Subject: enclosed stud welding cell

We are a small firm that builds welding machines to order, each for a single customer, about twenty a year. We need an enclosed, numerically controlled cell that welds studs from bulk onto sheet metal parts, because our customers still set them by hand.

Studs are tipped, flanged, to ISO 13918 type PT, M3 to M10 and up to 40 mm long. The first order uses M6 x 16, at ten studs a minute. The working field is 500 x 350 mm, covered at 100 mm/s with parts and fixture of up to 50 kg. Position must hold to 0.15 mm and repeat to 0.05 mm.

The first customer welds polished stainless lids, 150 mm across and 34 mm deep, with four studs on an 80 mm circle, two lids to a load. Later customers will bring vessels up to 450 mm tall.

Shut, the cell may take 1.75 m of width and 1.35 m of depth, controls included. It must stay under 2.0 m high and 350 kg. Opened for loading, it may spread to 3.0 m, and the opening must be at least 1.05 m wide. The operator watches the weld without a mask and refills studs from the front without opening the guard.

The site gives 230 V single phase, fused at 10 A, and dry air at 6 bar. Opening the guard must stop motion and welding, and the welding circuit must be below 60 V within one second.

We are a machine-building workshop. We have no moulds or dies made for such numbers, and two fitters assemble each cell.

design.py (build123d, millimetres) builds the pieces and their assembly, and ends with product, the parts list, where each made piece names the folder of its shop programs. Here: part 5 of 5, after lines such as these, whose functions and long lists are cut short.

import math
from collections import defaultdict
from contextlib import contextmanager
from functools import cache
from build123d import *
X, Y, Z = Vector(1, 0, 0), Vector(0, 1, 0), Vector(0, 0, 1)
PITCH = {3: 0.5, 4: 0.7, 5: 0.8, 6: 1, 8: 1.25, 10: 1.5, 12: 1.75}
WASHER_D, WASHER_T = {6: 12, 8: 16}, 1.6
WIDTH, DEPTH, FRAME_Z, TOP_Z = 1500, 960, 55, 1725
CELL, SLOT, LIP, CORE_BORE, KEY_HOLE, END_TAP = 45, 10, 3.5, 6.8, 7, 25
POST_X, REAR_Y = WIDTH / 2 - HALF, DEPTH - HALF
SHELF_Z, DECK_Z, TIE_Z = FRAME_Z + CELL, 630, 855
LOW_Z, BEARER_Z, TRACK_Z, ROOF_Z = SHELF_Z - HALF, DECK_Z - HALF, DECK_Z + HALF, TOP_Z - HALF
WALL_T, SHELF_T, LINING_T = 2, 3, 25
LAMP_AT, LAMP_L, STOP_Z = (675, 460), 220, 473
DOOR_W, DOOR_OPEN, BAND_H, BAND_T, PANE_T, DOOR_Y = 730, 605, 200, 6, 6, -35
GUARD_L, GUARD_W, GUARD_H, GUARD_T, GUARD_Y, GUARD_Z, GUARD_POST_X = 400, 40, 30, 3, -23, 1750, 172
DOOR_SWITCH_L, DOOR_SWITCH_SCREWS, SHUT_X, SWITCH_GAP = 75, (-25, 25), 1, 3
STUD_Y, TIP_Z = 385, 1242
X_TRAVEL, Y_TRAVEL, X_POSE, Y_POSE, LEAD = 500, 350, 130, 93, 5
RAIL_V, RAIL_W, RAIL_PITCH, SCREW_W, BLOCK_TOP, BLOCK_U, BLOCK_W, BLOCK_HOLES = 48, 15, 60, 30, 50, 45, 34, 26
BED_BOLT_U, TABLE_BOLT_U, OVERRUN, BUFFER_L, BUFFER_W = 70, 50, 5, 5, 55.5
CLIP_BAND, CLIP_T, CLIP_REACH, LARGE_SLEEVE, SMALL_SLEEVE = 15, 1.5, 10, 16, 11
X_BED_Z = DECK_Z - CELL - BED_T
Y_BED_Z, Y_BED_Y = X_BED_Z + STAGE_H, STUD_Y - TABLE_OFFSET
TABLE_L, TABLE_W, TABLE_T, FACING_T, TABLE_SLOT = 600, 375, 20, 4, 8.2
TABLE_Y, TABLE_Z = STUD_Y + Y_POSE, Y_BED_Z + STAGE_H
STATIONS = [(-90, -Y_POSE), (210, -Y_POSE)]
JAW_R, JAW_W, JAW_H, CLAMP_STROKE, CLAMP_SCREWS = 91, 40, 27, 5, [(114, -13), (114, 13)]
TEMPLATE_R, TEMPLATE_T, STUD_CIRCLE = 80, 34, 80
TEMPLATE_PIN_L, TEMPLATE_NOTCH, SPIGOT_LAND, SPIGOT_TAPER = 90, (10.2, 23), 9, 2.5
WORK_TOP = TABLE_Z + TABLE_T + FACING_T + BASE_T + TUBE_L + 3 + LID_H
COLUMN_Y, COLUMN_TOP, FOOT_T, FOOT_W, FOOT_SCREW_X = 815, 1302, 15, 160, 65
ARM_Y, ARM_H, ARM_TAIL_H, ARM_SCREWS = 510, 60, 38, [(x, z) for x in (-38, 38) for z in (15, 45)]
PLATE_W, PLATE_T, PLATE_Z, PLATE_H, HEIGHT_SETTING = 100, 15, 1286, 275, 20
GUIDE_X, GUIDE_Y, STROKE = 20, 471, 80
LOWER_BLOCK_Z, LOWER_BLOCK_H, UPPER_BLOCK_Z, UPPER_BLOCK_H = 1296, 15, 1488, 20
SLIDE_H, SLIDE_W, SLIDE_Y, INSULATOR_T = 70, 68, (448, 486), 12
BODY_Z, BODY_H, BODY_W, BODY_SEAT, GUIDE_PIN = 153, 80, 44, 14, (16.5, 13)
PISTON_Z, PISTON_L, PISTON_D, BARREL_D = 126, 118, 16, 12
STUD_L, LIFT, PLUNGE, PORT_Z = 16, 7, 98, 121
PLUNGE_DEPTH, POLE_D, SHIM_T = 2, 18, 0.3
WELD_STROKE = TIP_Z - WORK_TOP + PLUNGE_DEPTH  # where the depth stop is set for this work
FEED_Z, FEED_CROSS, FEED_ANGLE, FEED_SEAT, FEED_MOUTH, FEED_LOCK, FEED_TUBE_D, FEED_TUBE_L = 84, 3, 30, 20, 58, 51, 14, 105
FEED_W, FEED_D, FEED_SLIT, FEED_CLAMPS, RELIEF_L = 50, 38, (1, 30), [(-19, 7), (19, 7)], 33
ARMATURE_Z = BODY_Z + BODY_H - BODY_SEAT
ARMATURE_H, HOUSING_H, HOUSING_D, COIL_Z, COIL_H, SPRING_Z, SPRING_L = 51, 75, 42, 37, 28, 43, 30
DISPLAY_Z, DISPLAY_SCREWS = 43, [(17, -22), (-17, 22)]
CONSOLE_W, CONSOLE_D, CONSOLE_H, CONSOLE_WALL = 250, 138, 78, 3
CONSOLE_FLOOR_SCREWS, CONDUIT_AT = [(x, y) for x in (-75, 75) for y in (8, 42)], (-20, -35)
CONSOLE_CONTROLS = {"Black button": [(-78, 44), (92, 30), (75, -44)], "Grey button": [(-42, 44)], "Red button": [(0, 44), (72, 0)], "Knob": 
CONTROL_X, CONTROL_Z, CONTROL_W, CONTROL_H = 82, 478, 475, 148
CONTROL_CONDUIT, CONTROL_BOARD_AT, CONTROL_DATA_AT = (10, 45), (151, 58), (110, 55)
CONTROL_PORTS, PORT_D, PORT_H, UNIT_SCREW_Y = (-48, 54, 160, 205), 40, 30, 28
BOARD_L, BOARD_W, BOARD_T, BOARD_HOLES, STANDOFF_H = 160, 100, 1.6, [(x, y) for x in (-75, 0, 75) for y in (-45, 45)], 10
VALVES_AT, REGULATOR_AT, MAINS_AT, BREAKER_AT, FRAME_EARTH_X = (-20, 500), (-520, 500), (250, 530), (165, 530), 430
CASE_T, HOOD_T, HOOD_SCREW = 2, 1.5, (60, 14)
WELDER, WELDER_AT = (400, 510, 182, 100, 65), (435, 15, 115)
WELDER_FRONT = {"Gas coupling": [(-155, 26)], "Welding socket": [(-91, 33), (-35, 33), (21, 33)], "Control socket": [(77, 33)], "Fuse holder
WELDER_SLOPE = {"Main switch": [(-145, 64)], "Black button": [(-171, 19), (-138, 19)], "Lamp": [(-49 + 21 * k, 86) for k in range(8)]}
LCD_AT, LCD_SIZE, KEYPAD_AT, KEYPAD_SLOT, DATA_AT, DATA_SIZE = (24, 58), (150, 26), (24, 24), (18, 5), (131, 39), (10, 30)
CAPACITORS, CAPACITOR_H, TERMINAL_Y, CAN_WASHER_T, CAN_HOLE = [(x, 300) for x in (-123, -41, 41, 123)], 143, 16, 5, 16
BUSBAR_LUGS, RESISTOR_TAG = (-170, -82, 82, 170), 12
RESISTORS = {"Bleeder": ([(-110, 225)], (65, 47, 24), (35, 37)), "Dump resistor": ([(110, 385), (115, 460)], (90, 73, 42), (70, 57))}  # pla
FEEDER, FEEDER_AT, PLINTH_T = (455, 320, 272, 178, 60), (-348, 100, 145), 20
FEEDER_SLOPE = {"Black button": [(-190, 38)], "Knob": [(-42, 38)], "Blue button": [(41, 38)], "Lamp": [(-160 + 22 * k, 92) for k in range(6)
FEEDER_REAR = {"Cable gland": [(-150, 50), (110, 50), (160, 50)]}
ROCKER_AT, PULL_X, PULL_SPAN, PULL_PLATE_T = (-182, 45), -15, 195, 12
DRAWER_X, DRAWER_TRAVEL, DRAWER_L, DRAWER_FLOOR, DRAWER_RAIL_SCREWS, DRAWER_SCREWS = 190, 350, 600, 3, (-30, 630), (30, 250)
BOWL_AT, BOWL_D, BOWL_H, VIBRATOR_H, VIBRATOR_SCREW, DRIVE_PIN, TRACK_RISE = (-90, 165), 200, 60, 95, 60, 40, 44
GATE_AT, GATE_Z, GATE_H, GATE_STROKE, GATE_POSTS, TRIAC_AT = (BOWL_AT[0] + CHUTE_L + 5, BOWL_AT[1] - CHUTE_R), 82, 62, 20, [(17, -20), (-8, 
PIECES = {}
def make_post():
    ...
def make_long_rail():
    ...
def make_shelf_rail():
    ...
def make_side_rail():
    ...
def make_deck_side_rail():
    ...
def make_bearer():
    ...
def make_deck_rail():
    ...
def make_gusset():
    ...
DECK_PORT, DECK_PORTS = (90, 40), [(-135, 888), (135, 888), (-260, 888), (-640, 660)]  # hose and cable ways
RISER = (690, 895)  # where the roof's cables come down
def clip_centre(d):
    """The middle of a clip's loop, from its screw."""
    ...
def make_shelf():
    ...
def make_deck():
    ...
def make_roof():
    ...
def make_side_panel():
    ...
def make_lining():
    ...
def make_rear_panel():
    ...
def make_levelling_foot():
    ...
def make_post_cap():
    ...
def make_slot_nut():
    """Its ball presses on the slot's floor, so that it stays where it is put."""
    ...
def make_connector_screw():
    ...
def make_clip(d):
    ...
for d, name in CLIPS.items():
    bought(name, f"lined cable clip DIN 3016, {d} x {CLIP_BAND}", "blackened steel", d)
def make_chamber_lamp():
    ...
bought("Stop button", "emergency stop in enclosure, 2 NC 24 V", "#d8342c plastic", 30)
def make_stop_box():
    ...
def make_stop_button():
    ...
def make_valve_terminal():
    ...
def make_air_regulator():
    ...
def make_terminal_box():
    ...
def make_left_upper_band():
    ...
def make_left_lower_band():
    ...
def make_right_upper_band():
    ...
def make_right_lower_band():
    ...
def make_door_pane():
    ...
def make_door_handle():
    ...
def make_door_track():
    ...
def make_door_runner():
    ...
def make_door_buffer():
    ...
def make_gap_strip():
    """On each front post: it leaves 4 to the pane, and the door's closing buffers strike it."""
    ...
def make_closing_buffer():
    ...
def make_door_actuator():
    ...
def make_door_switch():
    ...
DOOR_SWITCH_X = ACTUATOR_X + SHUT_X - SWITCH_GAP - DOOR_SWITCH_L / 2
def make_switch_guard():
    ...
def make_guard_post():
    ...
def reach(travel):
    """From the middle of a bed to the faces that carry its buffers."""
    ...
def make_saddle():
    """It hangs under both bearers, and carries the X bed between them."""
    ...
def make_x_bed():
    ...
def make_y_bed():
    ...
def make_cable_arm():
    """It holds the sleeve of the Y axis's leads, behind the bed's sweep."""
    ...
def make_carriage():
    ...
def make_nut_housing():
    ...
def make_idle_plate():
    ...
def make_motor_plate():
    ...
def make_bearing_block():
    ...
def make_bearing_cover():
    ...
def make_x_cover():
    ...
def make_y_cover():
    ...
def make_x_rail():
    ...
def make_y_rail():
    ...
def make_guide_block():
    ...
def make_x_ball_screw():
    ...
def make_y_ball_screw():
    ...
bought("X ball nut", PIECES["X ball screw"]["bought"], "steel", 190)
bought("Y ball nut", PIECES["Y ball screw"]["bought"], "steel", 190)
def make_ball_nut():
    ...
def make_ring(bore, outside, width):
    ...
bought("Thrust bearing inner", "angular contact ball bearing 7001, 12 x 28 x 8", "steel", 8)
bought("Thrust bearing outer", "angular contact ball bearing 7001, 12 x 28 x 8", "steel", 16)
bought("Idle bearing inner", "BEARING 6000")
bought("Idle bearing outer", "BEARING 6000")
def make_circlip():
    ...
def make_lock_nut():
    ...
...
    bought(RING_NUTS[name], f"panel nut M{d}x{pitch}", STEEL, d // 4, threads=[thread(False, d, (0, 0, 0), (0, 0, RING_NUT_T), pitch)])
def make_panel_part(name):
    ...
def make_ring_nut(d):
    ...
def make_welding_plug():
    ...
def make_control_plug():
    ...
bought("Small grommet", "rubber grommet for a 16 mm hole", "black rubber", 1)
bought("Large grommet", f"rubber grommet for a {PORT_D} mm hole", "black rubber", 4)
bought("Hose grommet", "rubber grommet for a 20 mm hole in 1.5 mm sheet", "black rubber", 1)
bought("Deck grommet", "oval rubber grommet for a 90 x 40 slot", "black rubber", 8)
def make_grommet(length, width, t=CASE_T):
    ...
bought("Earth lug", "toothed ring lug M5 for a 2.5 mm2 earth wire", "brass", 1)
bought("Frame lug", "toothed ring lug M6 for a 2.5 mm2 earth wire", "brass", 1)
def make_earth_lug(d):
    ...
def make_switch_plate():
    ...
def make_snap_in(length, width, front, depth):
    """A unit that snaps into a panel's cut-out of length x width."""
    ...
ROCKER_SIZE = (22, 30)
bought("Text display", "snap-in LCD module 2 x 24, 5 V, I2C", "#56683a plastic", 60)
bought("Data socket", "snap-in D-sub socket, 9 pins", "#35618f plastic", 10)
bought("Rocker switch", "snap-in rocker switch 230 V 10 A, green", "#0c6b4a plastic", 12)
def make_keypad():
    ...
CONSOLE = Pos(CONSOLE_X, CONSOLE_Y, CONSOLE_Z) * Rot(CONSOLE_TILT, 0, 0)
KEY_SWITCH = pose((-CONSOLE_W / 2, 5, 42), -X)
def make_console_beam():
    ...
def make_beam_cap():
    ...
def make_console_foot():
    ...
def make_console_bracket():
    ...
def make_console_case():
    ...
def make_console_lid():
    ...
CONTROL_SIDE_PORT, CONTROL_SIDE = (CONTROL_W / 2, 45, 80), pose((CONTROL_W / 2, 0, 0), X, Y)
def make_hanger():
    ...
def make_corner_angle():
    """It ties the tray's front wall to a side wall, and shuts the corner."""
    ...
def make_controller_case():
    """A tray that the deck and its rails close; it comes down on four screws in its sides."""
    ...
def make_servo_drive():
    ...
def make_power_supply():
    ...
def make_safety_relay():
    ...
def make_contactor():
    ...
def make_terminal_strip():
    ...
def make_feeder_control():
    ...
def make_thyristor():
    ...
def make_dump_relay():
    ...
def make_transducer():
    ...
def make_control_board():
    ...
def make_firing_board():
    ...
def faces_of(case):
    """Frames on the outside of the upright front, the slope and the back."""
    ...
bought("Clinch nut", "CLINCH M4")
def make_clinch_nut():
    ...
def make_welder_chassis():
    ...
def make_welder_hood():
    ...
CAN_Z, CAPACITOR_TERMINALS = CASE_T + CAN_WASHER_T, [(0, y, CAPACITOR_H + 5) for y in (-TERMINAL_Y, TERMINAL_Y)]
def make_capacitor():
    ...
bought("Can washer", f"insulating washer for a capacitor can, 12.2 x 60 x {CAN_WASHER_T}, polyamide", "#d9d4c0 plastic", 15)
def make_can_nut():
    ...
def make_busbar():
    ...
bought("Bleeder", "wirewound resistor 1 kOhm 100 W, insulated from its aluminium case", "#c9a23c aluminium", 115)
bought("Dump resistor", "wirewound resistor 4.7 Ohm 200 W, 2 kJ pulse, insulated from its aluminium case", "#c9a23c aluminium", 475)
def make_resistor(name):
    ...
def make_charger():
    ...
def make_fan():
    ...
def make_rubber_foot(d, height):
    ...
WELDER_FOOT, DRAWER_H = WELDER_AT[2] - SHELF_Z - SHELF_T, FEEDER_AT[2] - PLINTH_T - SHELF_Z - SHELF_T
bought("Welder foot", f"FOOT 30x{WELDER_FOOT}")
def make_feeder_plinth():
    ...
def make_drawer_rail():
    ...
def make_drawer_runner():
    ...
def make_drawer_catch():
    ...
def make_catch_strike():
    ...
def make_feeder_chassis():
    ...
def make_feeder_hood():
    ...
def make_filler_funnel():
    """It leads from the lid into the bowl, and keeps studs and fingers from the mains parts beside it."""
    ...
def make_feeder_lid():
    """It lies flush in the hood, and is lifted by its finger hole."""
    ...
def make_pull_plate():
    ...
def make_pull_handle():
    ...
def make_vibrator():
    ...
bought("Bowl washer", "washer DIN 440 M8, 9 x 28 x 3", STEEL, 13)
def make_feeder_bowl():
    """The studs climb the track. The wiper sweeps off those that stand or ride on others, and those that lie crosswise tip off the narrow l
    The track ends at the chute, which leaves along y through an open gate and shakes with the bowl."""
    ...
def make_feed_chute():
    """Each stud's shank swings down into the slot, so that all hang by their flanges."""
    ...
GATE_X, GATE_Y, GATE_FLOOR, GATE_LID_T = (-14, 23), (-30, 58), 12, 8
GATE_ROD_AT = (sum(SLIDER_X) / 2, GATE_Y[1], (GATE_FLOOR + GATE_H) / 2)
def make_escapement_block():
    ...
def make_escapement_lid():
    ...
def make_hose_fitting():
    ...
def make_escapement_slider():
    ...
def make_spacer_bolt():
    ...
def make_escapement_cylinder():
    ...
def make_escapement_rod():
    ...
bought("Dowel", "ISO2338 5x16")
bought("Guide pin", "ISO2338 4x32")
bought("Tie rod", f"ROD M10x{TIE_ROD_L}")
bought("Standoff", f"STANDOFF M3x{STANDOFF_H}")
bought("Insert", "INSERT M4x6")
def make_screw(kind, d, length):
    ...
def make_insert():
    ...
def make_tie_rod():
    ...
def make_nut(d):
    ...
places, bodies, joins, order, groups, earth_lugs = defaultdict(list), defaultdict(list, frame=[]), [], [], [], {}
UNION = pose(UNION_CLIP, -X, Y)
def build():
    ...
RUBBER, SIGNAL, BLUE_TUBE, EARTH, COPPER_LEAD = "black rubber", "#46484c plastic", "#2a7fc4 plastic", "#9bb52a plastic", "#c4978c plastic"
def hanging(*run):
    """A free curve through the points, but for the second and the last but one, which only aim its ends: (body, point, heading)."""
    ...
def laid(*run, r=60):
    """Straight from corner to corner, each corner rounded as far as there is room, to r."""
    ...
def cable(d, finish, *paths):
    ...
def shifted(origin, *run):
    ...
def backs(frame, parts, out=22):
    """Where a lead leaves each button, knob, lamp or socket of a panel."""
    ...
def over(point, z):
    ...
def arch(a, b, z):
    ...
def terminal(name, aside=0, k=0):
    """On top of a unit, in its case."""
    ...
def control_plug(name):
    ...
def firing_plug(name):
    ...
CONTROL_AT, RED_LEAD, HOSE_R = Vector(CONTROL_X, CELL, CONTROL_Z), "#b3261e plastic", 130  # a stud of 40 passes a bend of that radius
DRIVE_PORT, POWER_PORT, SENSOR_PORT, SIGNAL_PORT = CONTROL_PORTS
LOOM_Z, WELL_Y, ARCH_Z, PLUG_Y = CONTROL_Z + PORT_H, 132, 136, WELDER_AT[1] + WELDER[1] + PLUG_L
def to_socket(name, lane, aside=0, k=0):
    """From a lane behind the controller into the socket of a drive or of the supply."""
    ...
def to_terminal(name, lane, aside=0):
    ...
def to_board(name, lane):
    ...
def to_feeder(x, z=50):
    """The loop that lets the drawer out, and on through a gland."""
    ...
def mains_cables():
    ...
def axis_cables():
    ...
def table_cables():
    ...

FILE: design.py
def head_cables():
    tip, cylinder = Vector(0, STUD_Y, TIP_Z), Vector(0, GUIDE_Y, UPPER_BLOCK_Z + UPPER_BLOCK_H)
    mouth, weld_socket = (-20, 665, 1374), (WELDER_AT[0] + 150, PLUG_Y, 175)
    sleeve = laid(mouth, (0, 885, 1360), (110, 888, 1150), (110, 888, DECK_Z))
    into_sleeve = ["frame", (-22, 605, 1410), (-20, 655, 1375), mouth]
    valve = lambda k, z: laid((110, 888, DECK_Z), (110, 888, 565), (90, 840, z), (VALVES_AT[0] - 50 + 20 * k, 840, z), (VALVES_AT[0] - 50 + 20 * k, 905, z))
    board = lambda name: laid((110, 888, DECK_Z), (110, 888, LOOM_Z), *to_board(name, 700))
    over_plate = ["slide plate", (45, 500, 1590), (25, 570, 1510), *into_sleeve]
    hose_end = tip + Z * FEED_Z + feed_point(FEED_SEAT + FEED_TUBE_L + 16)
    outlet, union = Vector(FEEDER_AT) + Vector(GATE_AT[0], GATE_AT[1] + GATE_STROKE, GATE_Z + GATE_H + GATE_LID_T + 4), (UNION * Pos(clip_centre(LARGE_SLEEVE))).position
    behind, crest, pipe_top = outlet + Y * 2 * HOSE_R, hose_end + FEED_WAY * HOSE_R, ARMATURE_Z + AIR_PIPE_Z + AIR_PIPE_L
    return [
        cable(16, RUBBER, sleeve),
        cable(4, BLUE_TUBE, hanging("slide plate", *shifted(cylinder, (28, 20, CYLINDER_PORTS[1]), (28, 30, CYLINDER_PORTS[1]), (15, 75, 97), (-22, 115, -23)), *into_sleeve), sleeve, valve(0, 510)),
        cable(4, BLUE_TUBE, hanging("slide plate", *shifted(cylinder, (28, 0, CYLINDER_PORTS[0] + 20), (28, 0, CYLINDER_PORTS[0] + 26), (18, -22, 46), (-18, -42, 5), (-42, -58, -35), (-60, -34, -25), (-64, 10, -7), (-50, 80, -33)), *into_sleeve), sleeve, valve(0, 490)),
        cable(4, SIGNAL, hanging("piston", *shifted(tip, (0, 0, pipe_top + 14), (0, 0, pipe_top + 20), (22, 40, pipe_top + 45)), *over_plate), sleeve, valve(1, 510)),
        cable(4, RUBBER, hanging("piston", *shifted(tip, (FEED_W / 2 + 16, 0, PORT_Z), (FEED_W / 2 + 24, 0, PORT_Z), (66, 30, 160), (70, 90, 250)), "slide plate", (50, 560, 1480), *into_sleeve), sleeve, valve(1, 490)),
        cable(4, SIGNAL, hanging("head", *shifted(tip, (12, -31, BODY_Z + DISPLAY_Z + 28), (12, -31, 235), (28, -10, 310), (34, 45, 375)), *over_plate), sleeve, board("ON_WORK")),
        *[cable(4, SIGNAL, hanging("slide plate", *shifted(cylinder, (0, -16, z), (0, -17, z + 6), (18, -26, z + 26), (52, 0, max(z, 72) + 16)), *over_plate[2:]), sleeve, board(name)) for name, z in (("HEAD_DOWN", REED_Z[0] + REED_L), ("HEAD_UP", REED_Z[1] + REED_L))],
        cable(4, RUBBER, hanging("head", *shifted(tip, (0, 15, ARMATURE_Z + COIL_Z - 3), (0, 25, ARMATURE_Z + COIL_Z - 3), (12, 44, 262), (58, 62, 320)), "slide plate", (62, 520, 1550), (25, 575, 1490), *into_sleeve), sleeve,
              laid((110, 888, DECK_Z), (110, 888, 125), (WELDER_AT[0] + 50, 740, 135), (WELDER_AT[0] + 50, 640, 175), (WELDER_AT[0] + 50, PLUG_Y, 175))),
        cable(11, RUBBER, hanging("piston", *shifted(tip, (26, FEED_D / 2 + 5, PORT_Z), (36, FEED_D / 2 + 5, PORT_Z), (100, 60, 150), (100, 150, 240)), "frame", (70, 680, 1440), (50, 800, 1375), (50, 810, 1372)),
              laid((50, 810, 1372), (50, 888, 1350), (145, 888, 1150), (145, 888, 125), (weld_socket[0], 820, 125), (weld_socket[0], 660, 175), weld_socket)),
        cable(10, "#e3e1da plastic", laid("feeder", *arch(outlet, over(behind, 170), 510), "frame", (-128, 888, 170), (-128, 888, DECK_Z), r=HOSE_R),
              hanging((-128, 888, DECK_Z), (-128, 888, 650), (-115, 874, 745), (-70, 854, 845), union - Z * 30, union - Z * 20)),
        cable(10, RUBBER, laid(union + Z * 20, over(union, 1250), "piston", crest + Y * 200, crest, hose_end, r=HOSE_R)),
    ]


def cabinet_cables():
    fitting, inlet = CONSOLE * Pos(*CONDUIT_AT, 0), Vector(*CONTROL_CONDUIT, 0)
    at = lambda z: (fitting * Pos(0, 0, z)).position
    conduit = hanging(at(-24), at(-40), (553, -135, 576), (500, -112, 470), (400, -63, 395), (290, -8, 357), (180, 46, 352), (120, 77, 383), CONTROL_AT + inlet - Z * 40, CONTROL_AT + inlet - Z * 24)
    rise = lambda end: laid(*shifted(CONTROL_AT, *arch(inlet - Z * 24, end, ARCH_Z - 6)))
    riser = [(*RISER, TOP_Z - 20), (*RISER, TOP_Z - CELL), (*RISER, 505), (560, 640, 505)]
    (vx, vz), (rx, rz), lid = VALVES_AT, REGULATOR_AT, CONSOLE * Pos(0, 0, CONSOLE_H + 2)
    joystick = [(CONSOLE * Pos(*CONSOLE_CONTROLS["Joystick"][0], z)).position for z in (20, CONSOLE_H - 38)]
    keys = {name: points for name, points in CONSOLE_CONTROLS.items() if name not in ("Joystick", "Grey button")}
    reset, side, relay = backs(lid, {"Grey button": CONSOLE_CONTROLS["Grey button"]})[0], Vector(CONTROL_SIDE_PORT), terminal("Safety relay")
    return [
        *[cable(4, SIGNAL, laid(*back, *joystick)) for back in backs(lid, keys) + backs(CONSOLE * KEY_SWITCH, {"Key switch": [(0, 0)]})],
        cable(28, "#8a919b plastic", conduit),
        cable(7, SIGNAL, laid(joystick[1] + Vector(-11, 0, 8), at(45), at(-24)), conduit, rise(control_plug("console"))),
        cable(4, SIGNAL, laid(*reset, at(32), at(-24)), conduit, rise(terminal("Safety relay", -5))),
        cable(5, "#e3e1da plastic", laid((POST_X - 58, -32, STOP_Z - 15), (640, -32, STOP_Z - 15), (610, CELL + side.Y, STOP_Z), (560, CELL + side.Y, CONTROL_Z + side.Z), *shifted(CONTROL_AT, side - X * 90, over(relay + X * 50, ARCH_Z), over(relay, ARCH_Z), relay))),
        *[cable(4, RUBBER, laid((s * (DOOR_SWITCH_X - DOOR_SWITCH_L / 2), GUARD_Y, GUARD_Z - 6), (s * 15, GUARD_Y, GUARD_Z - 6), (s * 15, 90, GUARD_Z - 6), (200, 200, TOP_Z - 20), *riser, *to_terminal("Safety relay", 640, 3 * s))) for s in (-1, 1)],
        cable(4, RUBBER, laid((*LAMP_AT, TOP_Z - CELL - WALL_T), (*LAMP_AT, TOP_Z - 20), *riser, *to_socket("Power supply", 650, -5))),
        cable(7, SIGNAL, laid((vx + 80, DEPTH - 14, vz), (vx + 115, DEPTH - 14, vz), (vx + 115, 800, vz), *to_board("valves", 600))),
        cable(4, SIGNAL, laid((vx + 80, DEPTH - 14, vz + 20), (vx + 105, DEPTH - 14, vz + 20), (vx + 105, 820, vz + 20), *to_terminal("Safety relay", 700))),
        cable(4, SIGNAL, laid((rx, DEPTH - 69, rz), (rx, 820, rz), (CONTROL_X + SENSOR_PORT - 80, 720, LOOM_Z), *to_board("AIR", 600))),
        cable(8, BLUE_TUBE, laid((rx - 70, DEPTH + 23, rz), (rx - 70, DEPTH - 10, rz), (rx - 70, DEPTH - 40, rz), (rx - 25, DEPTH - 40, rz))),
        cable(8, BLUE_TUBE, laid((rx + 25, DEPTH - 14, rz), (vx - 80, DEPTH - 14, rz))),
    ]


def welder_cables():
    w = lambda *run: shifted(WELDER_AT, *run)
    switch, lug_z, top, (front, slope, _) = (-145, 70, 125), CAN_Z + CAPACITOR_H + 13, 174, faces_of(WELDER)
    plus, minus = ([Vector(x, y + dy, lug_z) for x, y in CAPACITORS] for dy in (-TERMINAL_Y, TERMINAL_Y))  # each small lead has a terminal screw of its own, but the second dump shares the charger's
    on_plus = lambda k: [(BUSBAR_LUGS[k], plus[0].Y - out, lug_z) for out in (70, 26)]
    tag = lambda name, s, k=0: Vector(*RESISTORS[name][0][k], CASE_T + RESISTORS[name][1][2] / 2 + 2.5) + X * s * (RESISTORS[name][1][0] / 2 + RESISTOR_TAG - 2)
    link = lambda d, finish, a, b, z=top: cable(d, finish, laid(*w(*arch(a, b, z))))
    to_plug = lambda name, z, *start: cable(4, SIGNAL, laid(*w(*start, over(firing_plug(name), z), firing_plug(name))))
    on_slope = lambda at, *depths: [(slope * Pos(*at, -deep)).position for deep in depths]
    fuse, rear_plug = Vector(WELDER_FRONT["Fuse holder"][0][0], PANEL_PARTS["Fuse holder"][4], WELDER_FRONT["Fuse holder"][0][1]), (50, WELDER[1] + PLUG_L, 60)
    front_ends = [on_plus(1), on_plus(2), [(-180, 225, 40), (-180, 360, 40), (-150, 380, 30)]]
    return [
        cable(8, RUBBER, laid(*reversed(to_terminal("Contactor", 330, 12)), *w((-270, 620, 200), (0, 620, 60), (0, 440, 60), (0, 410, top), (0, 230, top), (-145, 160, 130), (-145, 110, 92), switch))),
        cable(5, RUBBER, laid(*w(switch, (-140, 98, 102), (60, 66, 102), fuse + Vector(-3, 30, 0), fuse - X * 3))),
        cable(5, RUBBER, laid(*w(fuse + X * 3, *arch(fuse + Vector(3, 30, 0), (fuse.X + 3, 120, 77), 105)))),
        *[link(3, finish, (x, 190, 77), bar[3]) for finish, x, bar in ((RED_LEAD, 110, plus), (RUBBER, 70, minus))],
        *[link(3, finish, tag("Bleeder", s), bar[0]) for finish, s, bar in ((RED_LEAD, 1, plus), (RUBBER, -1, minus))],
        *[link(3, finish, terminal("Transducer", aside), bar[2]) for finish, aside, bar in ((RED_LEAD, -6, plus), (RUBBER, 6, minus))],
        link(4, RED_LEAD, plus[1], terminal("Dump relay", -12)),
        link(4, RED_LEAD, terminal("Dump relay", 12), tag("Dump resistor", -1), 90),
        link(4, RUBBER, tag("Dump resistor", 1), minus[1]),
        link(4, RED_LEAD, plus[3], terminal("Dump relay", -12, 1)),
        link(4, RED_LEAD, terminal("Dump relay", 12, 1), tag("Dump resistor", -1, 1)),
        link(4, RUBBER, tag("Dump resistor", 1, 1), minus[3]),
        cable(8, RUBBER, laid(*w((BUSBAR_LUGS[0], minus[0].Y + 26, lug_z), (BUSBAR_LUGS[0], terminal("Thyristor").Y, lug_z), over(terminal("Thyristor"), 105), terminal("Thyristor")))),
        cable(8, RED_LEAD, laid(*w(*reversed(on_plus(0)), (-184, plus[0].Y - 70, 95), (-184, 340, 95), over(terminal("Thyristor", -18), 95), terminal("Thyristor", -18)))),  # to the diode
        cable(8, RUBBER, laid(*w((-90, 455, 30), (20, 455, 30), (90, 410, 65), (150, 410, 60), (150, 475, 60)))),
        cable(8, RED_LEAD, laid(*w(*reversed(on_plus(3)), (180, plus[0].Y - 70, 95), (180, 365, 95), (100, 400, 75), (100, 440, 60), (100, 475, 60)))),
        *[cable(8, RUBBER, laid(*w((x, 35, z), (x, 66, z), (x, 72, 95), *end))) for (x, z), end in zip(WELDER_FRONT["Welding socket"], front_ends)],
        cable(6, SIGNAL, laid(*reversed(to_board("welder", 330)), *w((50, 640, 260), (50, 640, 60), rear_plug))),
        cable(4, RED_LEAD, laid(*reversed(to_socket("Power supply", 340, 5)), *w((-250, 660, 200), (52, 660, 60), Vector(rear_plug) + X * 3))),
        cable(4, SIGNAL, laid(*reversed(to_terminal("Safety relay", 350, 6)), *w((-230, 680, 200), (47, 680, 60), Vector(rear_plug) - X * 3))),
        *[to_plug(name, top, (50, 485, 60), (50, 445, 60), (50, 445, top), (10, 330, top)) for name in ("24 V", "armed", "lift", "controller")],
        *[link(4, SIGNAL, firing_plug(name), end) for name, end in (("fire", terminal("Thyristor", 20)), ("dump", terminal("Dump relay")), ("dump 2", terminal("Dump relay", k=1)), ("volts", terminal("Transducer")), ("charge", (90, 120, 77)))],
        to_plug("fan", top, (-110, 485, 95), (-110, 440, 95), (-110, 440, top)),
        to_plug("display", 105, *on_slope(LCD_AT, 14, 36)),
        to_plug("keypad", 85, *on_slope(KEYPAD_AT, 0, 30)),
        to_plug("data", 90, (DATA_AT[0], 14, DATA_AT[1]), (DATA_AT[0], 45, DATA_AT[1]), (DATA_AT[0], 45, 90)),
        *[to_plug("gun", 95, *back, over(back[1], 95)) for back in backs(front, {"Control socket": WELDER_FRONT["Control socket"]})],
        *[to_plug(f"button {k}", 60, *back) for k, back in enumerate(backs(slope, {"Black button": WELDER_SLOPE["Black button"]}), 1)],
        *[to_plug(f"lamp {k}", 115, *back) for k, back in enumerate(backs(slope, {"Lamp": WELDER_SLOPE["Lamp"]}), 1)],
    ]


def feeder_cables():
    f = lambda *run: shifted(FEEDER_AT, "feeder", *run)
    (air, _), (enable, _), (mains, z) = ((-x, z) for x, z in FEEDER_REAR["Cable gland"])
    rocker, control = (ROCKER_AT[0], 22, ROCKER_AT[1]), terminal("Feeder control")
    valve = lambda k, port, dx, dz: [*((VALVES_AT[0] - 50 + 20 * k, y, port) for y in (905, 840)), (-420, 840, port - 160), (-420, 700, 170), *f((air + dx, 460, z + dz), (air + dx, 270, z + dz))]
    nose, blast = Vector(*GATE_AT, GATE_Z) + Vector(GATE_ROD_AT), (GATE_AT[0], GATE_AT[1] + GATE_STROKE)
    return [
        cable(6, RUBBER, laid(*reversed(to_terminal("Contactor", 300, 20)), *to_feeder(mains - 1), *f((-200, 220, z), (rocker[0], 80, rocker[2]), rocker))),
        cable(5, RUBBER, laid(*f(rocker, (rocker[0] + 4, 38, rocker[2]), (-120, 25, 85), (90, 25, 85), over(control, 85), control))),
        cable(5, RUBBER, laid(*f((TRIAC_AT[0] - 35, TRIAC_AT[1], 20), (70, TRIAC_AT[1], 20), (40, BOWL_AT[1], 20), (BOWL_AT[0] + 85, BOWL_AT[1], 20)))),
        cable(4, SIGNAL, laid(*reversed(to_terminal("Safety relay", 310, -6)), *to_feeder(enable), *f((enable + 70, 275, z), (60, 275, 25), (TRIAC_AT[0], 235, 25), (TRIAC_AT[0], 200, 38), (TRIAC_AT[0], TRIAC_AT[1] + 48, 38)), r=20)),
        *[cable(4, SIGNAL, laid(*f(*back, (back[1].X, 56, back[1].Z - 22), (125, 56, 170), over(control + X * 15, 130), control + X * 15))) for back in backs(faces_of(FEEDER)[1], FEEDER_SLOPE, 6)],
        *[cable(4, BLUE_TUBE, laid(*valve(4, port, dx, -2), *f((air, nose.Y + y, nose.Z), nose + Vector(8, y, 0)))) for port, dx, y in ((510, -2.2, 52), (490, 2.2, 7))],
        cable(4, BLUE_TUBE, laid(*valve(5, 510, 0, 2), *f((70, 150, 40), (*blast, 40), (*blast, GATE_Z - 16)))),
    ]


if __name__ == "__main__":
    height_washer, stop_screw, stop_nut = build()
    assembly = Compound(children=[
        *[place * make_post() for place in places["Post"]],  # Post
        *[place * make_shelf_rail() for place in places["Shelf rail"]],  # Shelf rail
        *[place * make_connector_screw() for place in places["Connector screw"]],  # Connector screw
        *[place * make_slot_nut() for place in places["Slot nut"]],  # Slot nut
        *[place * make_side_rail() for place in places["Side rail"]],  # Side rail
        *[place * make_levelling_foot() for place in places["Levelling foot"]],  # Levelling foot
        *[place * make_nut(12) for place in places["Nut M12"]],  # Nut M12
        *[place * make_shelf() for place in places["Shelf"]],  # Shelf
        *[place * make_screw("Button", 6, 12) for place in places["Button screw M6x12"]],  # Button screw M6x12
        *[place * make_deck_side_rail() for place in places["Deck side rail"]],  # Deck side rail
        *[place * make_bearer() for place in places["Bearer"]],  # Bearer
        *[place * make_deck_rail() for place in places["Deck rail"]],  # Deck rail
        *[place * make_gusset() for place in places["Gusset"]],  # Gusset
        *[place * make_screw("Cap", 6, 20) for place in places["Cap screw M6x20"]],  # Cap screw M6x20
        *[place * make_earth_lug(6) for place in places["Frame lug"]],  # Frame lug
        *[place * make_screw("Button", 6, 10) for place in places["Button screw M6x10"]],  # Button screw M6x10
        *[place * make_saddle() for place in places["Saddle"]],  # Saddle
        *[place * make_x_bed() for place in places["X bed"]],  # X bed
        *[place * make_pin(5, 16) for place in places["Dowel"]],  # Dowel
        *[place * make_x_rail() for place in places["X rail"]],  # X rail
        *[place * make_screw("Cap", 4, 20) for place in places["Cap screw M4x20"]],  # Cap screw M4x20
        *[place * make_x_ball_screw() for place in places["X ball screw"]],  # X ball screw
        *[place * make_ball_nut() for place in places["X ball nut"]],  # X ball nut
        *[place * make_nut_housing() for place in places["Nut housing"]],  # Nut housing
        *[place * make_screw("Cap", 5, 20) for place in places["Cap screw M5x20"]],  # Cap screw M5x20
        *[place * make_bearing_block() for place in places["Bearing block"]],  # Bearing block
        *[place * make_ring(12, 17.1, 8) for place in places["Thrust bearing inner"]],  # Thrust bearing inner
        *[place * make_ring(17.2, 28, 8) for place in places["Thrust bearing outer"]],  # Thrust bearing outer
        *[place * make_bearing_cover() for place in places["Bearing cover"]],  # Bearing cover
        *[place * make_screw("Button", 3, 8) for place in places["Button screw M3x8"]],  # Button screw M3x8
        *[place * make_lock_nut() for place in places["Lock nut"]],  # Lock nut
        *[place * make_axis_buffer() for place in places["Axis buffer"]],  # Axis buffer
        *[place * make_ring(10, 15.1, 8) for place in places["Idle bearing inner"]],  # Idle bearing inner
        *[place * make_ring(15.2, 26, 8) for place in places["Idle bearing outer"]],  # Idle bearing outer
        *[place * make_circlip() for place in places["Circlip"]],  # Circlip
        *[place * make_screw("Cap", 5, 45) for place in places["Cap screw M5x45"]],  # Cap screw M5x45
        *[place * make_idle_plate() for place in places["Idle plate"]],  # Idle plate
        *[place * make_screw("Cap", 6, 25) for place in places["Cap screw M6x25"]],  # Cap screw M6x25
        *[place * make_guide_block() for place in places["Guide block"]],  # Guide block
        *[place * make_coupling() for place in places["Coupling"]],  # Coupling
        *[place * make_motor_plate() for place in places["Motor plate"]],  # Motor plate
        *[place * make_servo_motor() for place in places["Servo motor"]],  # Servo motor
        *[place * make_servo_shaft() for place in places["Servo shaft"]],  # Servo shaft
        *[place * make_axis_switch() for place in places["Axis switch"]],  # Axis switch
        *[place * make_screw("Cap", 3, 20) for place in places["Cap screw M3x20"]],  # Cap screw M3x20
        *[place * make_carriage() for place in places["Carriage"]],  # Carriage
        *[place * make_screw("Cap", 4, 10) for place in places["Cap screw M4x10"]],  # Cap screw M4x10
        *[place * make_screw("Cap", 5, 16) for place in places["Cap screw M5x16"]],  # Cap screw M5x16
        *[place * make_x_cover() for place in places["X cover"]],  # X cover
        *[place * make_screw("Button", 4, 8) for place in places["Button screw M4x8"]],  # Button screw M4x8
        *[place * make_hanger() for place in places["Hanger"]],  # Hanger
        *[place * make_controller_case() for place in places["Controller case"]],  # Controller case
        *[place * make_panel_part("Conduit fitting") for place in places["Conduit fitting"]],  # Conduit fitting
        *[place * make_ring_nut(25) for place in places["Ring nut M25"]],  # Ring nut M25
        *[place * make_corner_angle() for place in places["Corner angle"]],  # Corner angle
        *[place * make_screw("Button", 4, 6) for place in places["Button screw M4x6"]],  # Button screw M4x6
        *[place * make_screw("Button", 5, 12) for place in places["Button screw M5x12"]],  # Button screw M5x12
        *[place * make_earth_lug(5) for place in places["Earth lug"]],  # Earth lug
        *[place * make_nut(5) for place in places["Nut M5"]],  # Nut M5
        *[place * make_grommet(PORT_D, PORT_D) for place in places["Large grommet"]],  # Large grommet
        *[place * make_grommet(16, 16) for place in places["Small grommet"]],  # Small grommet
        *[place * make_ring(3, 4.2, STANDOFF_H) for place in places["Standoff"]],  # Standoff
        *[place * make_control_board() for place in places["Control board"]],  # Control board
        *[place * make_screw("Button", 3, 6) for place in places["Button screw M3x6"]],  # Button screw M3x6
        *[place * make_snap_in(*DATA_SIZE, 4, 14) for place in places["Data socket"]],  # Data socket
        *[place * make_servo_drive() for place in places["Servo drive"]],  # Servo drive
        *[place * make_power_supply() for place in places["Power supply"]],  # Power supply
        *[place * make_contactor() for place in places["Contactor"]],  # Contactor
        *[place * make_safety_relay() for place in places["Safety relay"]],  # Safety relay
        *[place * make_terminal_strip() for place in places["Terminal strip"]],  # Terminal strip
        *[place * make_deck() for place in places["Deck"]],  # Deck

        *[place * make_clip(LARGE_SLEEVE) for place in places["Large clip"]],  # Large clip
        *[place * make_nut(6) for place in places["Nut M6"]],  # Nut M6
        *[place * make_clip(SMALL_SLEEVE) for place in places["Small clip"]],  # Small clip
        *[place * make_grommet(*DECK_PORT) for place in places["Deck grommet"]],  # Deck grommet
        *[place * make_y_bed() for place in places["Y bed"]],  # Y bed
        *[place * make_y_rail() for place in places["Y rail"]],  # Y rail
        *[place * make_y_ball_screw() for place in places["Y ball screw"]],  # Y ball screw
        *[place * make_ball_nut() for place in places["Y ball nut"]],  # Y ball nut
        *[place * make_y_cover() for place in places["Y cover"]],  # Y cover
        *[place * make_cable_arm() for place in places["Cable arm"]],  # Cable arm
        *[place * make_screw("Button", 4, 10) for place in places["Button screw M4x10"]],  # Button screw M4x10
        *[place * make_slotted_plate() for place in places["Slotted plate"]],  # Slotted plate
        *[place * make_table_nut() for place in places["Table nut"]],  # Table nut
        *[place * make_table_facing() for place in places["Table facing"]],  # Table facing
        *[place * make_screw("Countersunk", 4, 12) for place in places["Countersunk screw M4x12"]],  # Countersunk screw M4x12
        *[place * make_stop_pin() for place in places["Stop pin"]],  # Stop pin
        *[place * make_earth_bar() for place in places["Earth bar"]],  # Earth bar
        *[place * make_insulating_bush() for place in places["Insulating bush"]],  # Insulating bush
        *[place * make_ring(6.4, WASHER_D[6], WASHER_T) for place in places["Washer M6"]],  # Washer M6
        *[place * make_screw("Cap", 6, 30) for place in places["Cap screw M6x30"]],  # Cap screw M6x30
        *[place * make_cable_lug() for place in places["Cable lug"]],  # Cable lug
        *[place * make_air_manifold() for place in places["Air manifold"]],  # Air manifold
        *[place * make_screw("Cap", 5, 35) for place in places["Cap screw M5x35"]],  # Cap screw M5x35
        *[place * make_air_fitting() for place in places["Air fitting"]],  # Air fitting
        *[place * make_fixture_base() for place in places["Fixture base"]],  # Fixture base
        *[place * make_pin(10, 16) for place in places["Key pin"]],  # Key pin
        *[place * make_upright() for place in places["Upright"]],  # Upright
        *[place * make_ring(8.4, WASHER_D[8], WASHER_T) for place in places["Washer M8"]],  # Washer M8
        *[place * make_screw("Button", 8, 30) for place in places["Button screw M8x30"]],  # Button screw M8x30
        *[place * make_lower_spigot() for place in places["Lower spigot"]],  # Lower spigot
        *[place * make_tie_rod() for place in places["Tie rod"]],  # Tie rod
        *[place * make_fixture_cylinder() for place in places["Fixture cylinder"]],  # Fixture cylinder
        *[place * make_upper_spigot() for place in places["Upper spigot"]],  # Upper spigot
        *[place * make_nut(10) for place in places["Nut M10"]],  # Nut M10
        *[place * make_clamp_block() for place in places["Clamp block"]],  # Clamp block
        *[place * make_clamp_arm() for place in places["Clamp arm"]],  # Clamp arm
        *[place * make_pin(10, TEMPLATE_PIN_L) for place in places["Template pin"]],  # Template pin
        *[place * make_screw("Cap", 8, 30) for place in places["Cap screw M8x30"]],  # Cap screw M8x30
        *[place * make_clamp_rod() for place in places["Clamp rod"]],  # Clamp rod
        *[place * make_clamp_cylinder() for place in places["Clamp cylinder"]],  # Clamp cylinder
        *[place * make_jaw() for place in places["Jaw"]],  # Jaw
        *[place * make_lug_riser() for place in places["Lug riser"]],  # Lug riser
        *[place * make_screw("Cap", 4, 40) for place in places["Cap screw M4x40"]],  # Cap screw M4x40
        *[place * make_screw("Cap", 4, 35) for place in places["Cap screw M4x35"]],  # Cap screw M4x35
        *[place * make_workpiece() for place in places["Workpiece"]],  # Workpiece
        *[place * make_template() for place in places["Template"]],  # Template
        *[place * make_column() for place in places["Column"]],  # Column
        *[place * make_column_foot() for place in places["Column foot"]],  # Column foot
        *[place * make_column_brace() for place in places["Column brace"]],  # Column brace
        *[place * make_screw("Cap", 6, 35) for place in places["Cap screw M6x35"]],  # Cap screw M6x35
        *[place * make_hose_union() for place in places["Hose union"]],  # Hose union
        *[place * make_arm() for place in places["Arm"]],  # Arm
        *[place * make_screw("Cap", 8, 50) for place in places["Cap screw M8x50"]],  # Cap screw M8x50
        *[place * make_slide_plate() for place in places["Slide plate"]],  # Slide plate
        *[place * make_lower_rod_block() for place in places["Lower rod block"]],  # Lower rod block
        *[place * make_screw("Set", 8, 60) for place in places["Set screw M8x60"]],  # Set screw M8x60
        *[place * make_nut(8) for place in places["Nut M8"]],  # Nut M8
        *[place * make_pin(10, GUIDE_L) for place in places["Guide rod"]],  # Guide rod
        *[place * make_slide_carriage() for place in places["Slide carriage"]],  # Slide carriage
        *[place * make_ring(10.02, 19, 55) for place in places["Slide bushing"]],  # Slide bushing
        *[place * make_upper_rod_block() for place in places["Upper rod block"]],  # Upper rod block
        *[place * make_slide_cylinder() for place in places["Slide cylinder"]],  # Slide cylinder
        *[place * make_slide_rod() for place in places["Slide rod"]],  # Slide rod
        *[place * make_rod_nut() for place in places["Rod nut"]],  # Rod nut
        *[place * make_head_body() for place in places["Head body"]],  # Head body
        *[place * make_ring(16.02, 24, 30) for place in places["Piston bushing"]],  # Piston bushing
        *[place * make_piston() for place in places["Piston"]],  # Piston
        *[place * make_plunger() for place in places["Plunger"]],  # Plunger
        *[place * make_pin(5, PUSH_PIN_L) for place in places["Push pin"]],  # Push pin
        *[place * make_plunger_seal() for place in places["Plunger seal"]],  # Plunger seal
        *[place * make_armature() for place in places["Armature"]],  # Armature
        *[place * make_air_pipe() for place in places["Air pipe"]],  # Air pipe
        *[place * make_ring(9, 15, SHIM_T) for place in places["Pole shim"]],  # Pole shim
        *[place * make_feed_block() for place in places["Feed block"]],  # Feed block
        *[place * make_pin(4, 32) for place in places["Guide pin"]],  # Guide pin
        *[place * make_pin_seal() for place in places["Pin seal"]],  # Pin seal
        *[place * make_guide_sleeve() for place in places["Guide sleeve"]],  # Guide sleeve
        *[place * make_feed_tube() for place in places["Feed tube"]],  # Feed tube
        *[place * make_screw("Cap", 5, 30) for place in places["Cap screw M5x30"]],  # Cap screw M5x30
        *[place * make_hose_coupling() for place in places["Hose coupling"]],  # Hose coupling
        *[place * make_lock_knob() for place in places["Lock knob"]],  # Lock knob
        *[place * make_chuck() for place in places["Chuck"]],  # Chuck
        *[place * make_chuck_nut() for place in places["Chuck nut"]],  # Chuck nut
        *[place * make_stud() for place in places["Stud"]],  # Stud
        *[place * make_coil_housing() for place in places["Coil housing"]],  # Coil housing
        *[place * make_lift_coil() for place in places["Lift coil"]],  # Lift coil
        *[place * make_lift_screw() for place in places["Lift screw"]],  # Lift screw
        *[place * make_screw("Set", 4, 10) for place in places["Set screw M4x10"]],  # Set screw M4x10
        *[place * make_plunge_spring() for place in places["Plunge spring"]],  # Plunge spring
        *[place * make_spring_screw() for place in places["Spring screw"]],  # Spring screw
        *[place * make_tube_union() for place in places["Tube union"]],  # Tube union
        *[place * make_adjuster_cap() for place in places["Adjuster cap"]],  # Adjuster cap
        *[place * make_insulator() for place in places["Insulator"]],  # Insulator
        *[place * make_screw("Button", 6, 16) for place in places["Button screw M6x16"]],  # Button screw M6x16
        *[place * make_travel_display() for place in places["Travel display"]],  # Travel display
        *[place * make_slab(22, 11, 1) for place in places["Display digits"]],  # Display digits
        *[place * make_screw("Cap", 3, 16) for place in places["Cap screw M3x16"]],  # Cap screw M3x16
        *[place * make_catch_strike() for place in places["Catch strike"]],  # Catch strike
        *[place * make_nut(4) for place in places["Nut M4"]],  # Nut M4
        *[place * make_feeder_chassis() for place in places["Feeder chassis"]],  # Feeder chassis
        *[place * make_clinch_nut() for place in places["Clinch nut"]],  # Clinch nut
        *[place * make_panel_part("Black button") for place in places["Black button"]],  # Black button
        *[place * make_ring_nut(16) for place in places["Ring nut M16"]],  # Ring nut M16
        *[place * make_panel_part("Knob") for place in places["Knob"]],  # Knob
        *[place * make_ring_nut(12) for place in places["Ring nut M12"]],  # Ring nut M12
        *[place * make_panel_part("Blue button") for place in places["Blue button"]],  # Blue button
        *[place * make_panel_part("Lamp") for place in places["Lamp"]],  # Lamp
        *[place * make_ring_nut(6) for place in places["Ring nut M6"]],  # Ring nut M6
        *[place * make_panel_part("Green lamp") for place in places["Green lamp"]],  # Green lamp
        *[place * make_panel_part("Cable gland") for place in places["Cable gland"]],  # Cable gland
        *[place * make_ring_nut(16) for place in places["Gland nut"]],  # Gland nut
        *[place * make_snap_in(*ROCKER_SIZE, 5, 22) for place in places["Rocker switch"]],  # Rocker switch
        *[place * make_feeder_control() for place in places["Feeder control"]],  # Feeder control
        *[place * make_vibrator() for place in places["Vibrator"]],  # Vibrator
        *[place * make_feeder_bowl() for place in places["Feeder bowl"]],  # Feeder bowl
        *[place * make_feed_chute() for place in places["Feed chute"]],  # Feed chute
        *[place * make_screw("Cap", 4, 12) for place in places["Cap screw M4x12"]],  # Cap screw M4x12
        *[place * make_ring(9, 28, 3) for place in places["Bowl washer"]],  # Bowl washer
        *[place * make_screw("Cap", 8, 25) for place in places["Cap screw M8x25"]],  # Cap screw M8x25
        *[place * make_escapement_block() for place in places["Escapement block"]],  # Escapement block
        *[place * make_spacer_bolt() for place in places["Spacer bolt"]],  # Spacer bolt
        *[place * make_escapement_cylinder() for place in places["Escapement cylinder"]],  # Escapement cylinder
        *[place * make_escapement_rod() for place in places["Escapement rod"]],  # Escapement rod
        *[place * make_escapement_slider() for place in places["Escapement slider"]],  # Escapement slider
        *[place * make_escapement_lid() for place in places["Escapement lid"]],  # Escapement lid
        *[place * make_screw("Cap", 4, 16) for place in places["Cap screw M4x16"]],  # Cap screw M4x16
        *[place * make_hose_fitting() for place in places["Hose fitting"]],  # Hose fitting
        *[place * make_feeder_plinth() for place in places["Feeder plinth"]],  # Feeder plinth
        *[place * make_drawer_runner() for place in places["Drawer runner"]],  # Drawer runner
        *[place * make_drawer_rail() for place in places["Drawer rail"]],  # Drawer rail
        *[place * make_screw("Cap", 6, 12) for place in places["Cap screw M6x12"]],  # Cap screw M6x12
        *[place * make_pull_plate() for place in places["Pull plate"]],  # Pull plate
        *[place * make_drawer_catch() for place in places["Drawer catch"]],  # Drawer catch
        *[place * make_screw("Button", 4, 20) for place in places["Button screw M4x20"]],  # Button screw M4x20
        *[place * make_pull_handle() for place in places["Pull handle"]],  # Pull handle
        *[place * make_feeder_hood() for place in places["Feeder hood"]],  # Feeder hood
        *[place * make_grommet(20, 20, HOOD_T) for place in places["Hose grommet"]],  # Hose grommet
        *[place * make_filler_funnel() for place in places["Filler funnel"]],  # Filler funnel
        *[place * make_insert() for place in places["Insert"]],  # Insert
        *[place * make_feeder_lid() for place in places["Feeder lid"]],  # Feeder lid
        *[place * make_roof() for place in places["Roof"]],  # Roof
        *[place * make_chamber_lamp() for place in places["Chamber lamp"]],  # Chamber lamp
        *[place * make_long_rail() for place in places["Long rail"]],  # Long rail
        *[place * make_post_cap() for place in places["Post cap"]],  # Post cap
        *[place * make_side_panel() for place in places["Side panel"]],  # Side panel
        *[place * make_lining() for place in places["Lining"]],  # Lining
        *[place * make_rear_panel() for place in places["Rear panel"]],  # Rear panel
        *[place * make_panel_part("Breaker") for place in places["Breaker"]],  # Breaker
        *[place * make_valve_terminal() for place in places["Valve terminal"]],  # Valve terminal
        *[place * make_screw("Button", 5, 10) for place in places["Button screw M5x10"]],  # Button screw M5x10
        *[place * make_air_regulator() for place in places["Air regulator"]],  # Air regulator
        *[place * make_terminal_box() for place in places["Terminal box"]],  # Terminal box
        *[place * make_stop_box() for place in places["Stop box"]],  # Stop box
        *[place * make_stop_button() for place in places["Stop button"]],  # Stop button
        *[place * make_door_track() for place in places["Door track"]],  # Door track
        *[place * make_gap_strip() for place in places["Gap strip"]],  # Gap strip
        *[place * make_door_runner() for place in places["Door runner"]],  # Door runner
        *[place * make_door_buffer() for place in places["Door buffer"]],  # Door buffer
        *[place * make_door_pane() for place in places["Door pane"]],  # Door pane
        *[place * make_left_upper_band() for place in places["Left upper band"]],  # Left upper band
        *[place * make_left_lower_band() for place in places["Left lower band"]],  # Left lower band
        *[place * make_closing_buffer() for place in places["Closing buffer"]],  # Closing buffer
        *[place * make_screw("Button", 5, 20) for place in places["Button screw M5x20"]],  # Button screw M5x20
        *[place * make_door_handle() for place in places["Door handle"]],  # Door handle
        *[place * make_screw("Button", 5, 16) for place in places["Button screw M5x16"]],  # Button screw M5x16
        *[place * make_door_actuator() for place in places["Door actuator"]],  # Door actuator
        *[place * make_screw("Button", 4, 16) for place in places["Button screw M4x16"]],  # Button screw M4x16
        *[place * make_screw("Countersunk", 5, 16) for place in places["Countersunk screw M5x16"]],  # Countersunk screw M5x16
        *[place * make_right_upper_band() for place in places["Right upper band"]],  # Right upper band
        *[place * make_right_lower_band() for place in places["Right lower band"]],  # Right lower band
        *[place * make_guard_post() for place in places["Guard post"]],  # Guard post
        *[place * make_switch_guard() for place in places["Switch guard"]],  # Switch guard
        *[place * make_door_switch() for place in places["Door switch"]],  # Door switch
        *[place * make_screw("Cap", 5, 50) for place in places["Cap screw M5x50"]],  # Cap screw M5x50
        *[place * make_console_beam() for place in places["Console beam"]],  # Console beam
        *[place * make_beam_cap() for place in places["Beam cap"]],  # Beam cap
        *[place * make_console_foot() for place in places["Console foot"]],  # Console foot
        *[place * make_screw("Button", 6, 20) for place in places["Button screw M6x20"]],  # Button screw M6x20
        *[place * make_console_bracket() for place in places["Console bracket"]],  # Console bracket
        *[place * make_console_case() for place in places["Console case"]],  # Console case
        *[place * make_panel_part("Key switch") for place in places["Key switch"]],  # Key switch
        *[place * make_ring_nut(22) for place in places["Ring nut M22"]],  # Ring nut M22
        *[place * make_console_lid() for place in places["Console lid"]],  # Console lid
        *[place * make_panel_part("Grey button") for place in places["Grey button"]],  # Grey button
        *[place * make_panel_part("Red button") for place in places["Red button"]],  # Red button
        *[place * make_panel_part("Joystick") for place in places["Joystick"]],  # Joystick
        *[place * make_welder_chassis() for place in places["Welder chassis"]],  # Welder chassis
        *[place * make_rubber_foot(30, WELDER_FOOT) for place in places["Welder foot"]],  # Welder foot
        *[place * make_panel_part("Gas coupling") for place in places["Gas coupling"]],  # Gas coupling
        *[place * make_panel_part("Welding socket") for place in places["Welding socket"]],  # Welding socket
        *[place * make_panel_part("Control socket") for place in places["Control socket"]],  # Control socket
        *[place * make_panel_part("Fuse holder") for place in places["Fuse holder"]],  # Fuse holder
        *[place * make_panel_part("Air coupling") for place in places["Air coupling"]],  # Air coupling
        *[place * make_switch_plate() for place in places["Switch plate"]],  # Switch plate
        *[place * make_panel_part("Main switch") for place in places["Main switch"]],  # Main switch
        *[place * make_snap_in(*LCD_SIZE, 2, 14) for place in places["Text display"]],  # Text display
        *[place * make_keypad() for place in places["Keypad"]],  # Keypad
        *[place * make_fan() for place in places["Fan"]],  # Fan
        *[place * make_screw("Button", 4, 12) for place in places["Button screw M4x12"]],  # Button screw M4x12
        *[place * make_firing_board() for place in places["Firing board"]],  # Firing board
        *[place * make_thyristor() for place in places["Thyristor"]],  # Thyristor
        *[place * make_dump_relay() for place in places["Dump relay"]],  # Dump relay
        *[place * make_transducer() for place in places["Transducer"]],  # Transducer
        *[place * make_resistor("Bleeder") for place in places["Bleeder"]],  # Bleeder
        *[place * make_resistor("Dump resistor") for place in places["Dump resistor"]],  # Dump resistor
        *[place * make_charger() for place in places["Charger"]],  # Charger
        *[place * make_screw("Button", 8, 16) for place in places["Button screw M8x16"]],  # Button screw M8x16
        *[place * make_ring(12.2, 60, CAN_WASHER_T) for place in places["Can washer"]],  # Can washer
        *[place * make_capacitor() for place in places["Capacitor"]],  # Capacitor
        *[place * make_can_nut() for place in places["Can nut"]],  # Can nut
        *[place * make_busbar() for place in places["Busbar"]],  # Busbar
        *[place * make_screw("Cap", 5, 12) for place in places["Cap screw M5x12"]],  # Cap screw M5x12
        *[place * make_welder_hood() for place in places["Welder hood"]],  # Welder hood
        *[place * make_welding_plug() for place in places["Welding plug"]],  # Welding plug
        *[place * make_control_plug() for place in places["Control plug"]],  # Control plug
    ])

    X_RANGE, Y_RANGE = ([s * (travel / 2 + OVERRUN) - at for s in (-1, 1)] for travel, at in ((X_TRAVEL, X_POSE), (Y_TRAVEL, Y_POSE)))  # from buffer to buffer
    DOOR_TRAVEL, STOP_BACKED_OFF = DOOR_OPEN - SHUT_X, round((WELD_STROKE - STROKE) / PITCH[8] * 360)
    JAWS = [(k + 1, STATIONS[k // 2][0] + X_POSE, (-1, 1)[k % 2]) for k in range(2 * len(STATIONS))]
    STUD_AT = [0, STUD_Y, TIP_Z]
    SERVO_FORCE = round(0.64 * 2 * math.pi / (LEAD / 1000) * 0.9)

    def slide(name, on, moves, at, axis, limits, **more):
        return {"name": name, "type": "slide", "on": on, "moves": moves, "at": list(at), "axis": list(axis), "range": limits, **more}

    def air(joint, by, bore, rod_d, speed):
        """At 6 bar: rated on the rod's side, peak on the full bore."""
        return {"joint": joint, "by": by, "rated": round(0.6 * math.pi * (bore**2 - rod_d**2) / 4), "peak": round(0.6 * math.pi * bore**2 / 4), "speed": speed}

    def weld():
        return [{"move": {"head": -WELD_STROKE, "lift": PLUNGE_DEPTH}, "seconds": 0.3}, {"move": {"lift": LIFT}, "seconds": 0.1}, {"move": {"lift": PLUNGE_DEPTH}, "seconds": 0.1},
                {"move": {"head": 0, "lift": 0, "plunger": PLUNGE, "escapement": GATE_STROKE}, "seconds": 0.3}]

    product = {
        "name": "Enclosed NC stud welding cell",
        "yearly": 20,
        "pieces": {name: entry for name, entry in PIECES.items() if places[name]},
        "bodies": bodies,
        "joins": joins,
        "joints": [
            slide("X", "frame", "X carriage", (X_POSE, STUD_Y, X_BED_Z + BLOCK_TOP), X, X_RANGE),
            slide("Y", "X carriage", "table", (X_POSE, Y_BED_Y + Y_POSE, Y_BED_Z + BLOCK_TOP), Y, Y_RANGE),
            {"name": "X screw", "type": "hinge", "on": "frame", "moves": "X screw", "at": [reach(X_TRAVEL), STUD_Y, X_BED_Z + SCREW_W], "axis": list(X)},
            {"name": "Y screw", "type": "hinge", "on": "X carriage", "moves": "Y screw", "at": [X_POSE, Y_BED_Y + reach(Y_TRAVEL), Y_BED_Z + SCREW_W], "axis": list(Y)},
            slide("height", "frame", "slide plate", (0, ARM_Y, COLUMN_TOP + ARM_H / 2), Z, [-HEIGHT_SETTING, HEIGHT_SETTING], holds_by=[height_washer, "Slide plate-1"]),
            {"name": "depth stop", "type": "screw", "on": "slide plate", "moves": "depth stop", "at": [0, GUIDE_Y, LOWER_BLOCK_Z], "axis": list(Z), "pitch": PITCH[8], "range": [STOP_BACKED_OFF, 0], "holds_by": [stop_nut, stop_screw]},
            slide("head", "slide plate", "head", (0, GUIDE_Y, SLIDE_Z + SLIDE_H / 2), Z, [-STROKE, 0], after={"depth stop": STOP_BACKED_OFF}),
            slide("lift", "head", "piston", (0, STUD_Y, TIP_Z + BODY_Z), Z, [0, LIFT]),  # the lift screw and the spring screw stand as set
            slide("plunger", "piston", "plunger", (0, STUD_Y, TIP_Z + PISTON_Z), Z, [0, PLUNGE]),
            *[slide(f"clamp {k}", "table", f"jaw {k}", (x + s * JAW_R, STUD_Y, WORK_TOP - 20), X * s, [0, CLAMP_STROKE]) for k, x, s in JAWS],
            slide("drawer", "frame", "feeder", Vector(FEEDER_AT) + Vector(0, DRAWER_L / 2, -PLINTH_T - DRAWER_H / 2), -Y, [0, DRAWER_TRAVEL], holds_by="hand"),  # shut, its magnetic catch holds it
            slide("escapement", "feeder", "escapement", Vector(FEEDER_AT) + Vector(*GATE_AT, GATE_Z) + Vector(GATE_ROD_AT), Y, [0, GATE_STROKE]),
            slide("left door", "frame", "left door", (-DOOR_OPEN, 0, TRACK_Z), X, [0, DOOR_TRAVEL], holds_by="hand"),  # shut, each door is held by its switch's magnet
            slide("right door", "frame", "right door", (DOOR_OPEN, 0, TRACK_Z), -X, [0, DOOR_TRAVEL], holds_by="hand"),
        ],
        "stops": [{"joint": f"{hand} door", "at": DOOR_TRAVEL, "between": [f"Closing buffer-{2 * k - 1}", f"Gap strip-{k}"]} for k, hand in enumerate(("left", "right"), 1)],
        "couples": [{"follows": f"{a} screw", "drive": a, "ratio": -360 / LEAD, "between": [f"{a} ball screw-1", f"{a} ball nut-1"], "unit": True} for a in "XY"],
        "drives": [
            *[{"joint": a, "by": [f"Servo motor-{k}", f"Servo shaft-{k}"], "rated": SERVO_FORCE, "peak": 3 * SERVO_FORCE, "speed": 100} for k, a in enumerate("XY", 1)],
            air("head", ["Slide cylinder-1", "Slide rod-1"], 25, 10, 200),
            {"joint": "lift", "by": ["Lift coil-1", "Armature-1"], "rated": 35, "peak": 60, "speed": 500},
            air("plunger", ["Piston-1", "Plunger-1"], BARREL_D, 5, 500),
            *[air(f"clamp {k}", [f"Clamp cylinder-{k}", f"Clamp rod-{k}"], 16, 8, 50) for k, _, _ in JAWS],
            air("escapement", ["Escapement cylinder-1", "Escapement rod-1"], 10, 4, 200),
        ],
        "tools": [{"on": "Slotted plate-1", "at": [X_POSE, TABLE_Y, TABLE_Z + TABLE_T], "payload_kg": 50}, {"on": "Chuck-1", "at": STUD_AT, "payload_kg": 0.03}],
        "springs": [{"copy": "Plunge spring-1", "from": ["piston", [0, STUD_Y, TIP_Z + ARMATURE_Z + SPRING_Z]], "to": ["head", [0, STUD_Y, TIP_Z + ARMATURE_Z + SPRING_Z + SPRING_L]]}],
        "carries": [{"on": ["Slotted plate-1"], "newtons": 500}],

        # Mains, 230 V 10 A: rear gland, terminal box and breaker, then the controller's terminal strip. It feeds both servo drives (1.6 A, 4.8 A peak), which so keep their positions,
        # the power supply and the contactor. Behind the contactor: the welder (4 A, through its main switch and fuse) and the feeder (0.3 A).
        # 24 V 5 A from the power supply: safety relay, chamber lamp, control board (0.6 A) and firing board (0.5 A). 5 V 0.1 A: a regulator on each board.
        # The stop button and both door switches, two channels each, go to the safety relay, and the console's grey button resets it. When it drops, it opens the contactor,
        # takes the drives' torque off, dumps the air, stops the feeder and takes ARMED away.
        # ARMED, 24 V through the safety relay's contacts, is the only supply of the thyristor's trigger, the lift coil (4 A for 50 ms), the charger's enable and both dump relays' coils.
        # 50 to 200 V: the charger fills 88000 uF (1760 J) in 4.4 s, and the thyristor fires it through the 25 mm2 welding cable, 13 kA at most; the stud is negative.
        # The diode across the bank carries the current on, so that the bank never reverses. Without ARMED both dump relays fall shut, each on 4.7 Ohm of its own, and either takes the bank below 60 V in 0.5 s;
        # the bleeder backs them up. If the voltage takes over 0.2 s to halve, one has failed, and the firing board refuses to charge. The bank floats: the cans stand on insulators, and charger, trigger and transducer each isolate it from the controls.
        # Protective earth, one wire to a terminal: from the terminal box to the rear panel, the frame, the controller, the welder and the feeder; each hood has its own bond.
        # X and Y motors and their encoders: a power and an encoder cable each to their drive. No brakes. Step, direction and enable go to each drive; ready and in-position come back.
        # Control board, a plug each: six axis switches, the slide's two reed switches, the travel display's stud-on-work contact, the pressure switch, the safety relay's SAFE contact,
        # the console (through the conduit, an input for each key), the data socket for programs, the welder, and six valves of 1 W (head, plunger, two pairs of clamps, escapement, blast).
        # Firing board, a plug each: lift coil, trigger, charger, each dump relay, fan, transducer, keypad, display, both buttons, eight lamps, the data socket and the hand gun's socket.
        # The welder's front sockets serve a hand gun; its gas and air couplings are left unconnected
        # The welding current returns from the jaws through the earth bar; bar, fixture and head are insulated, so that none passes a bearing.
        "cables": [*mains_cables(), *axis_cables(), *table_cables(), *head_cables(), *cabinet_cables(), *welder_cables(), *feeder_cables()],
        "order": order,
        "show": [
            *weld(),
            {"move": {"X": STATIONS[0][0] - STATIONS[1][0] - STUD_CIRCLE / 2, "Y": -STUD_CIRCLE / 2, "plunger": 0, "escapement": 0}, "seconds": 1},
            *weld(),
            {"move": {"X": -X_POSE, "Y": -250, "plunger": 0, "escapement": 0}, "seconds": 0.8},
            {"move": {f"clamp {k}": CLAMP_STROKE for k, _, _ in JAWS}, "seconds": 0.3},
            {"move": {"X": 0, "Y": 0, "left door": DOOR_TRAVEL, "right door": DOOR_TRAVEL, **{f"clamp {k}": 0 for k, _, _ in JAWS}}, "seconds": 1.3},
            {"move": {"left door": 0, "right door": 0}, "seconds": 1},
        ],
        "spec": {"grams": 306000, "volts": 230, "watts": 1500, "loads": [{"in": "Piston-1", "bar": 6}],
                 "flows": [{"of": "air", "bar": 6, "in": [0, STUD_Y, TIP_Z + ARMATURE_Z + AIR_PIPE_Z + AIR_PIPE_L - 2], "out": [0, STUD_Y, TIP_Z + ARMATURE_Z], "bore": 1.8}]},
    }
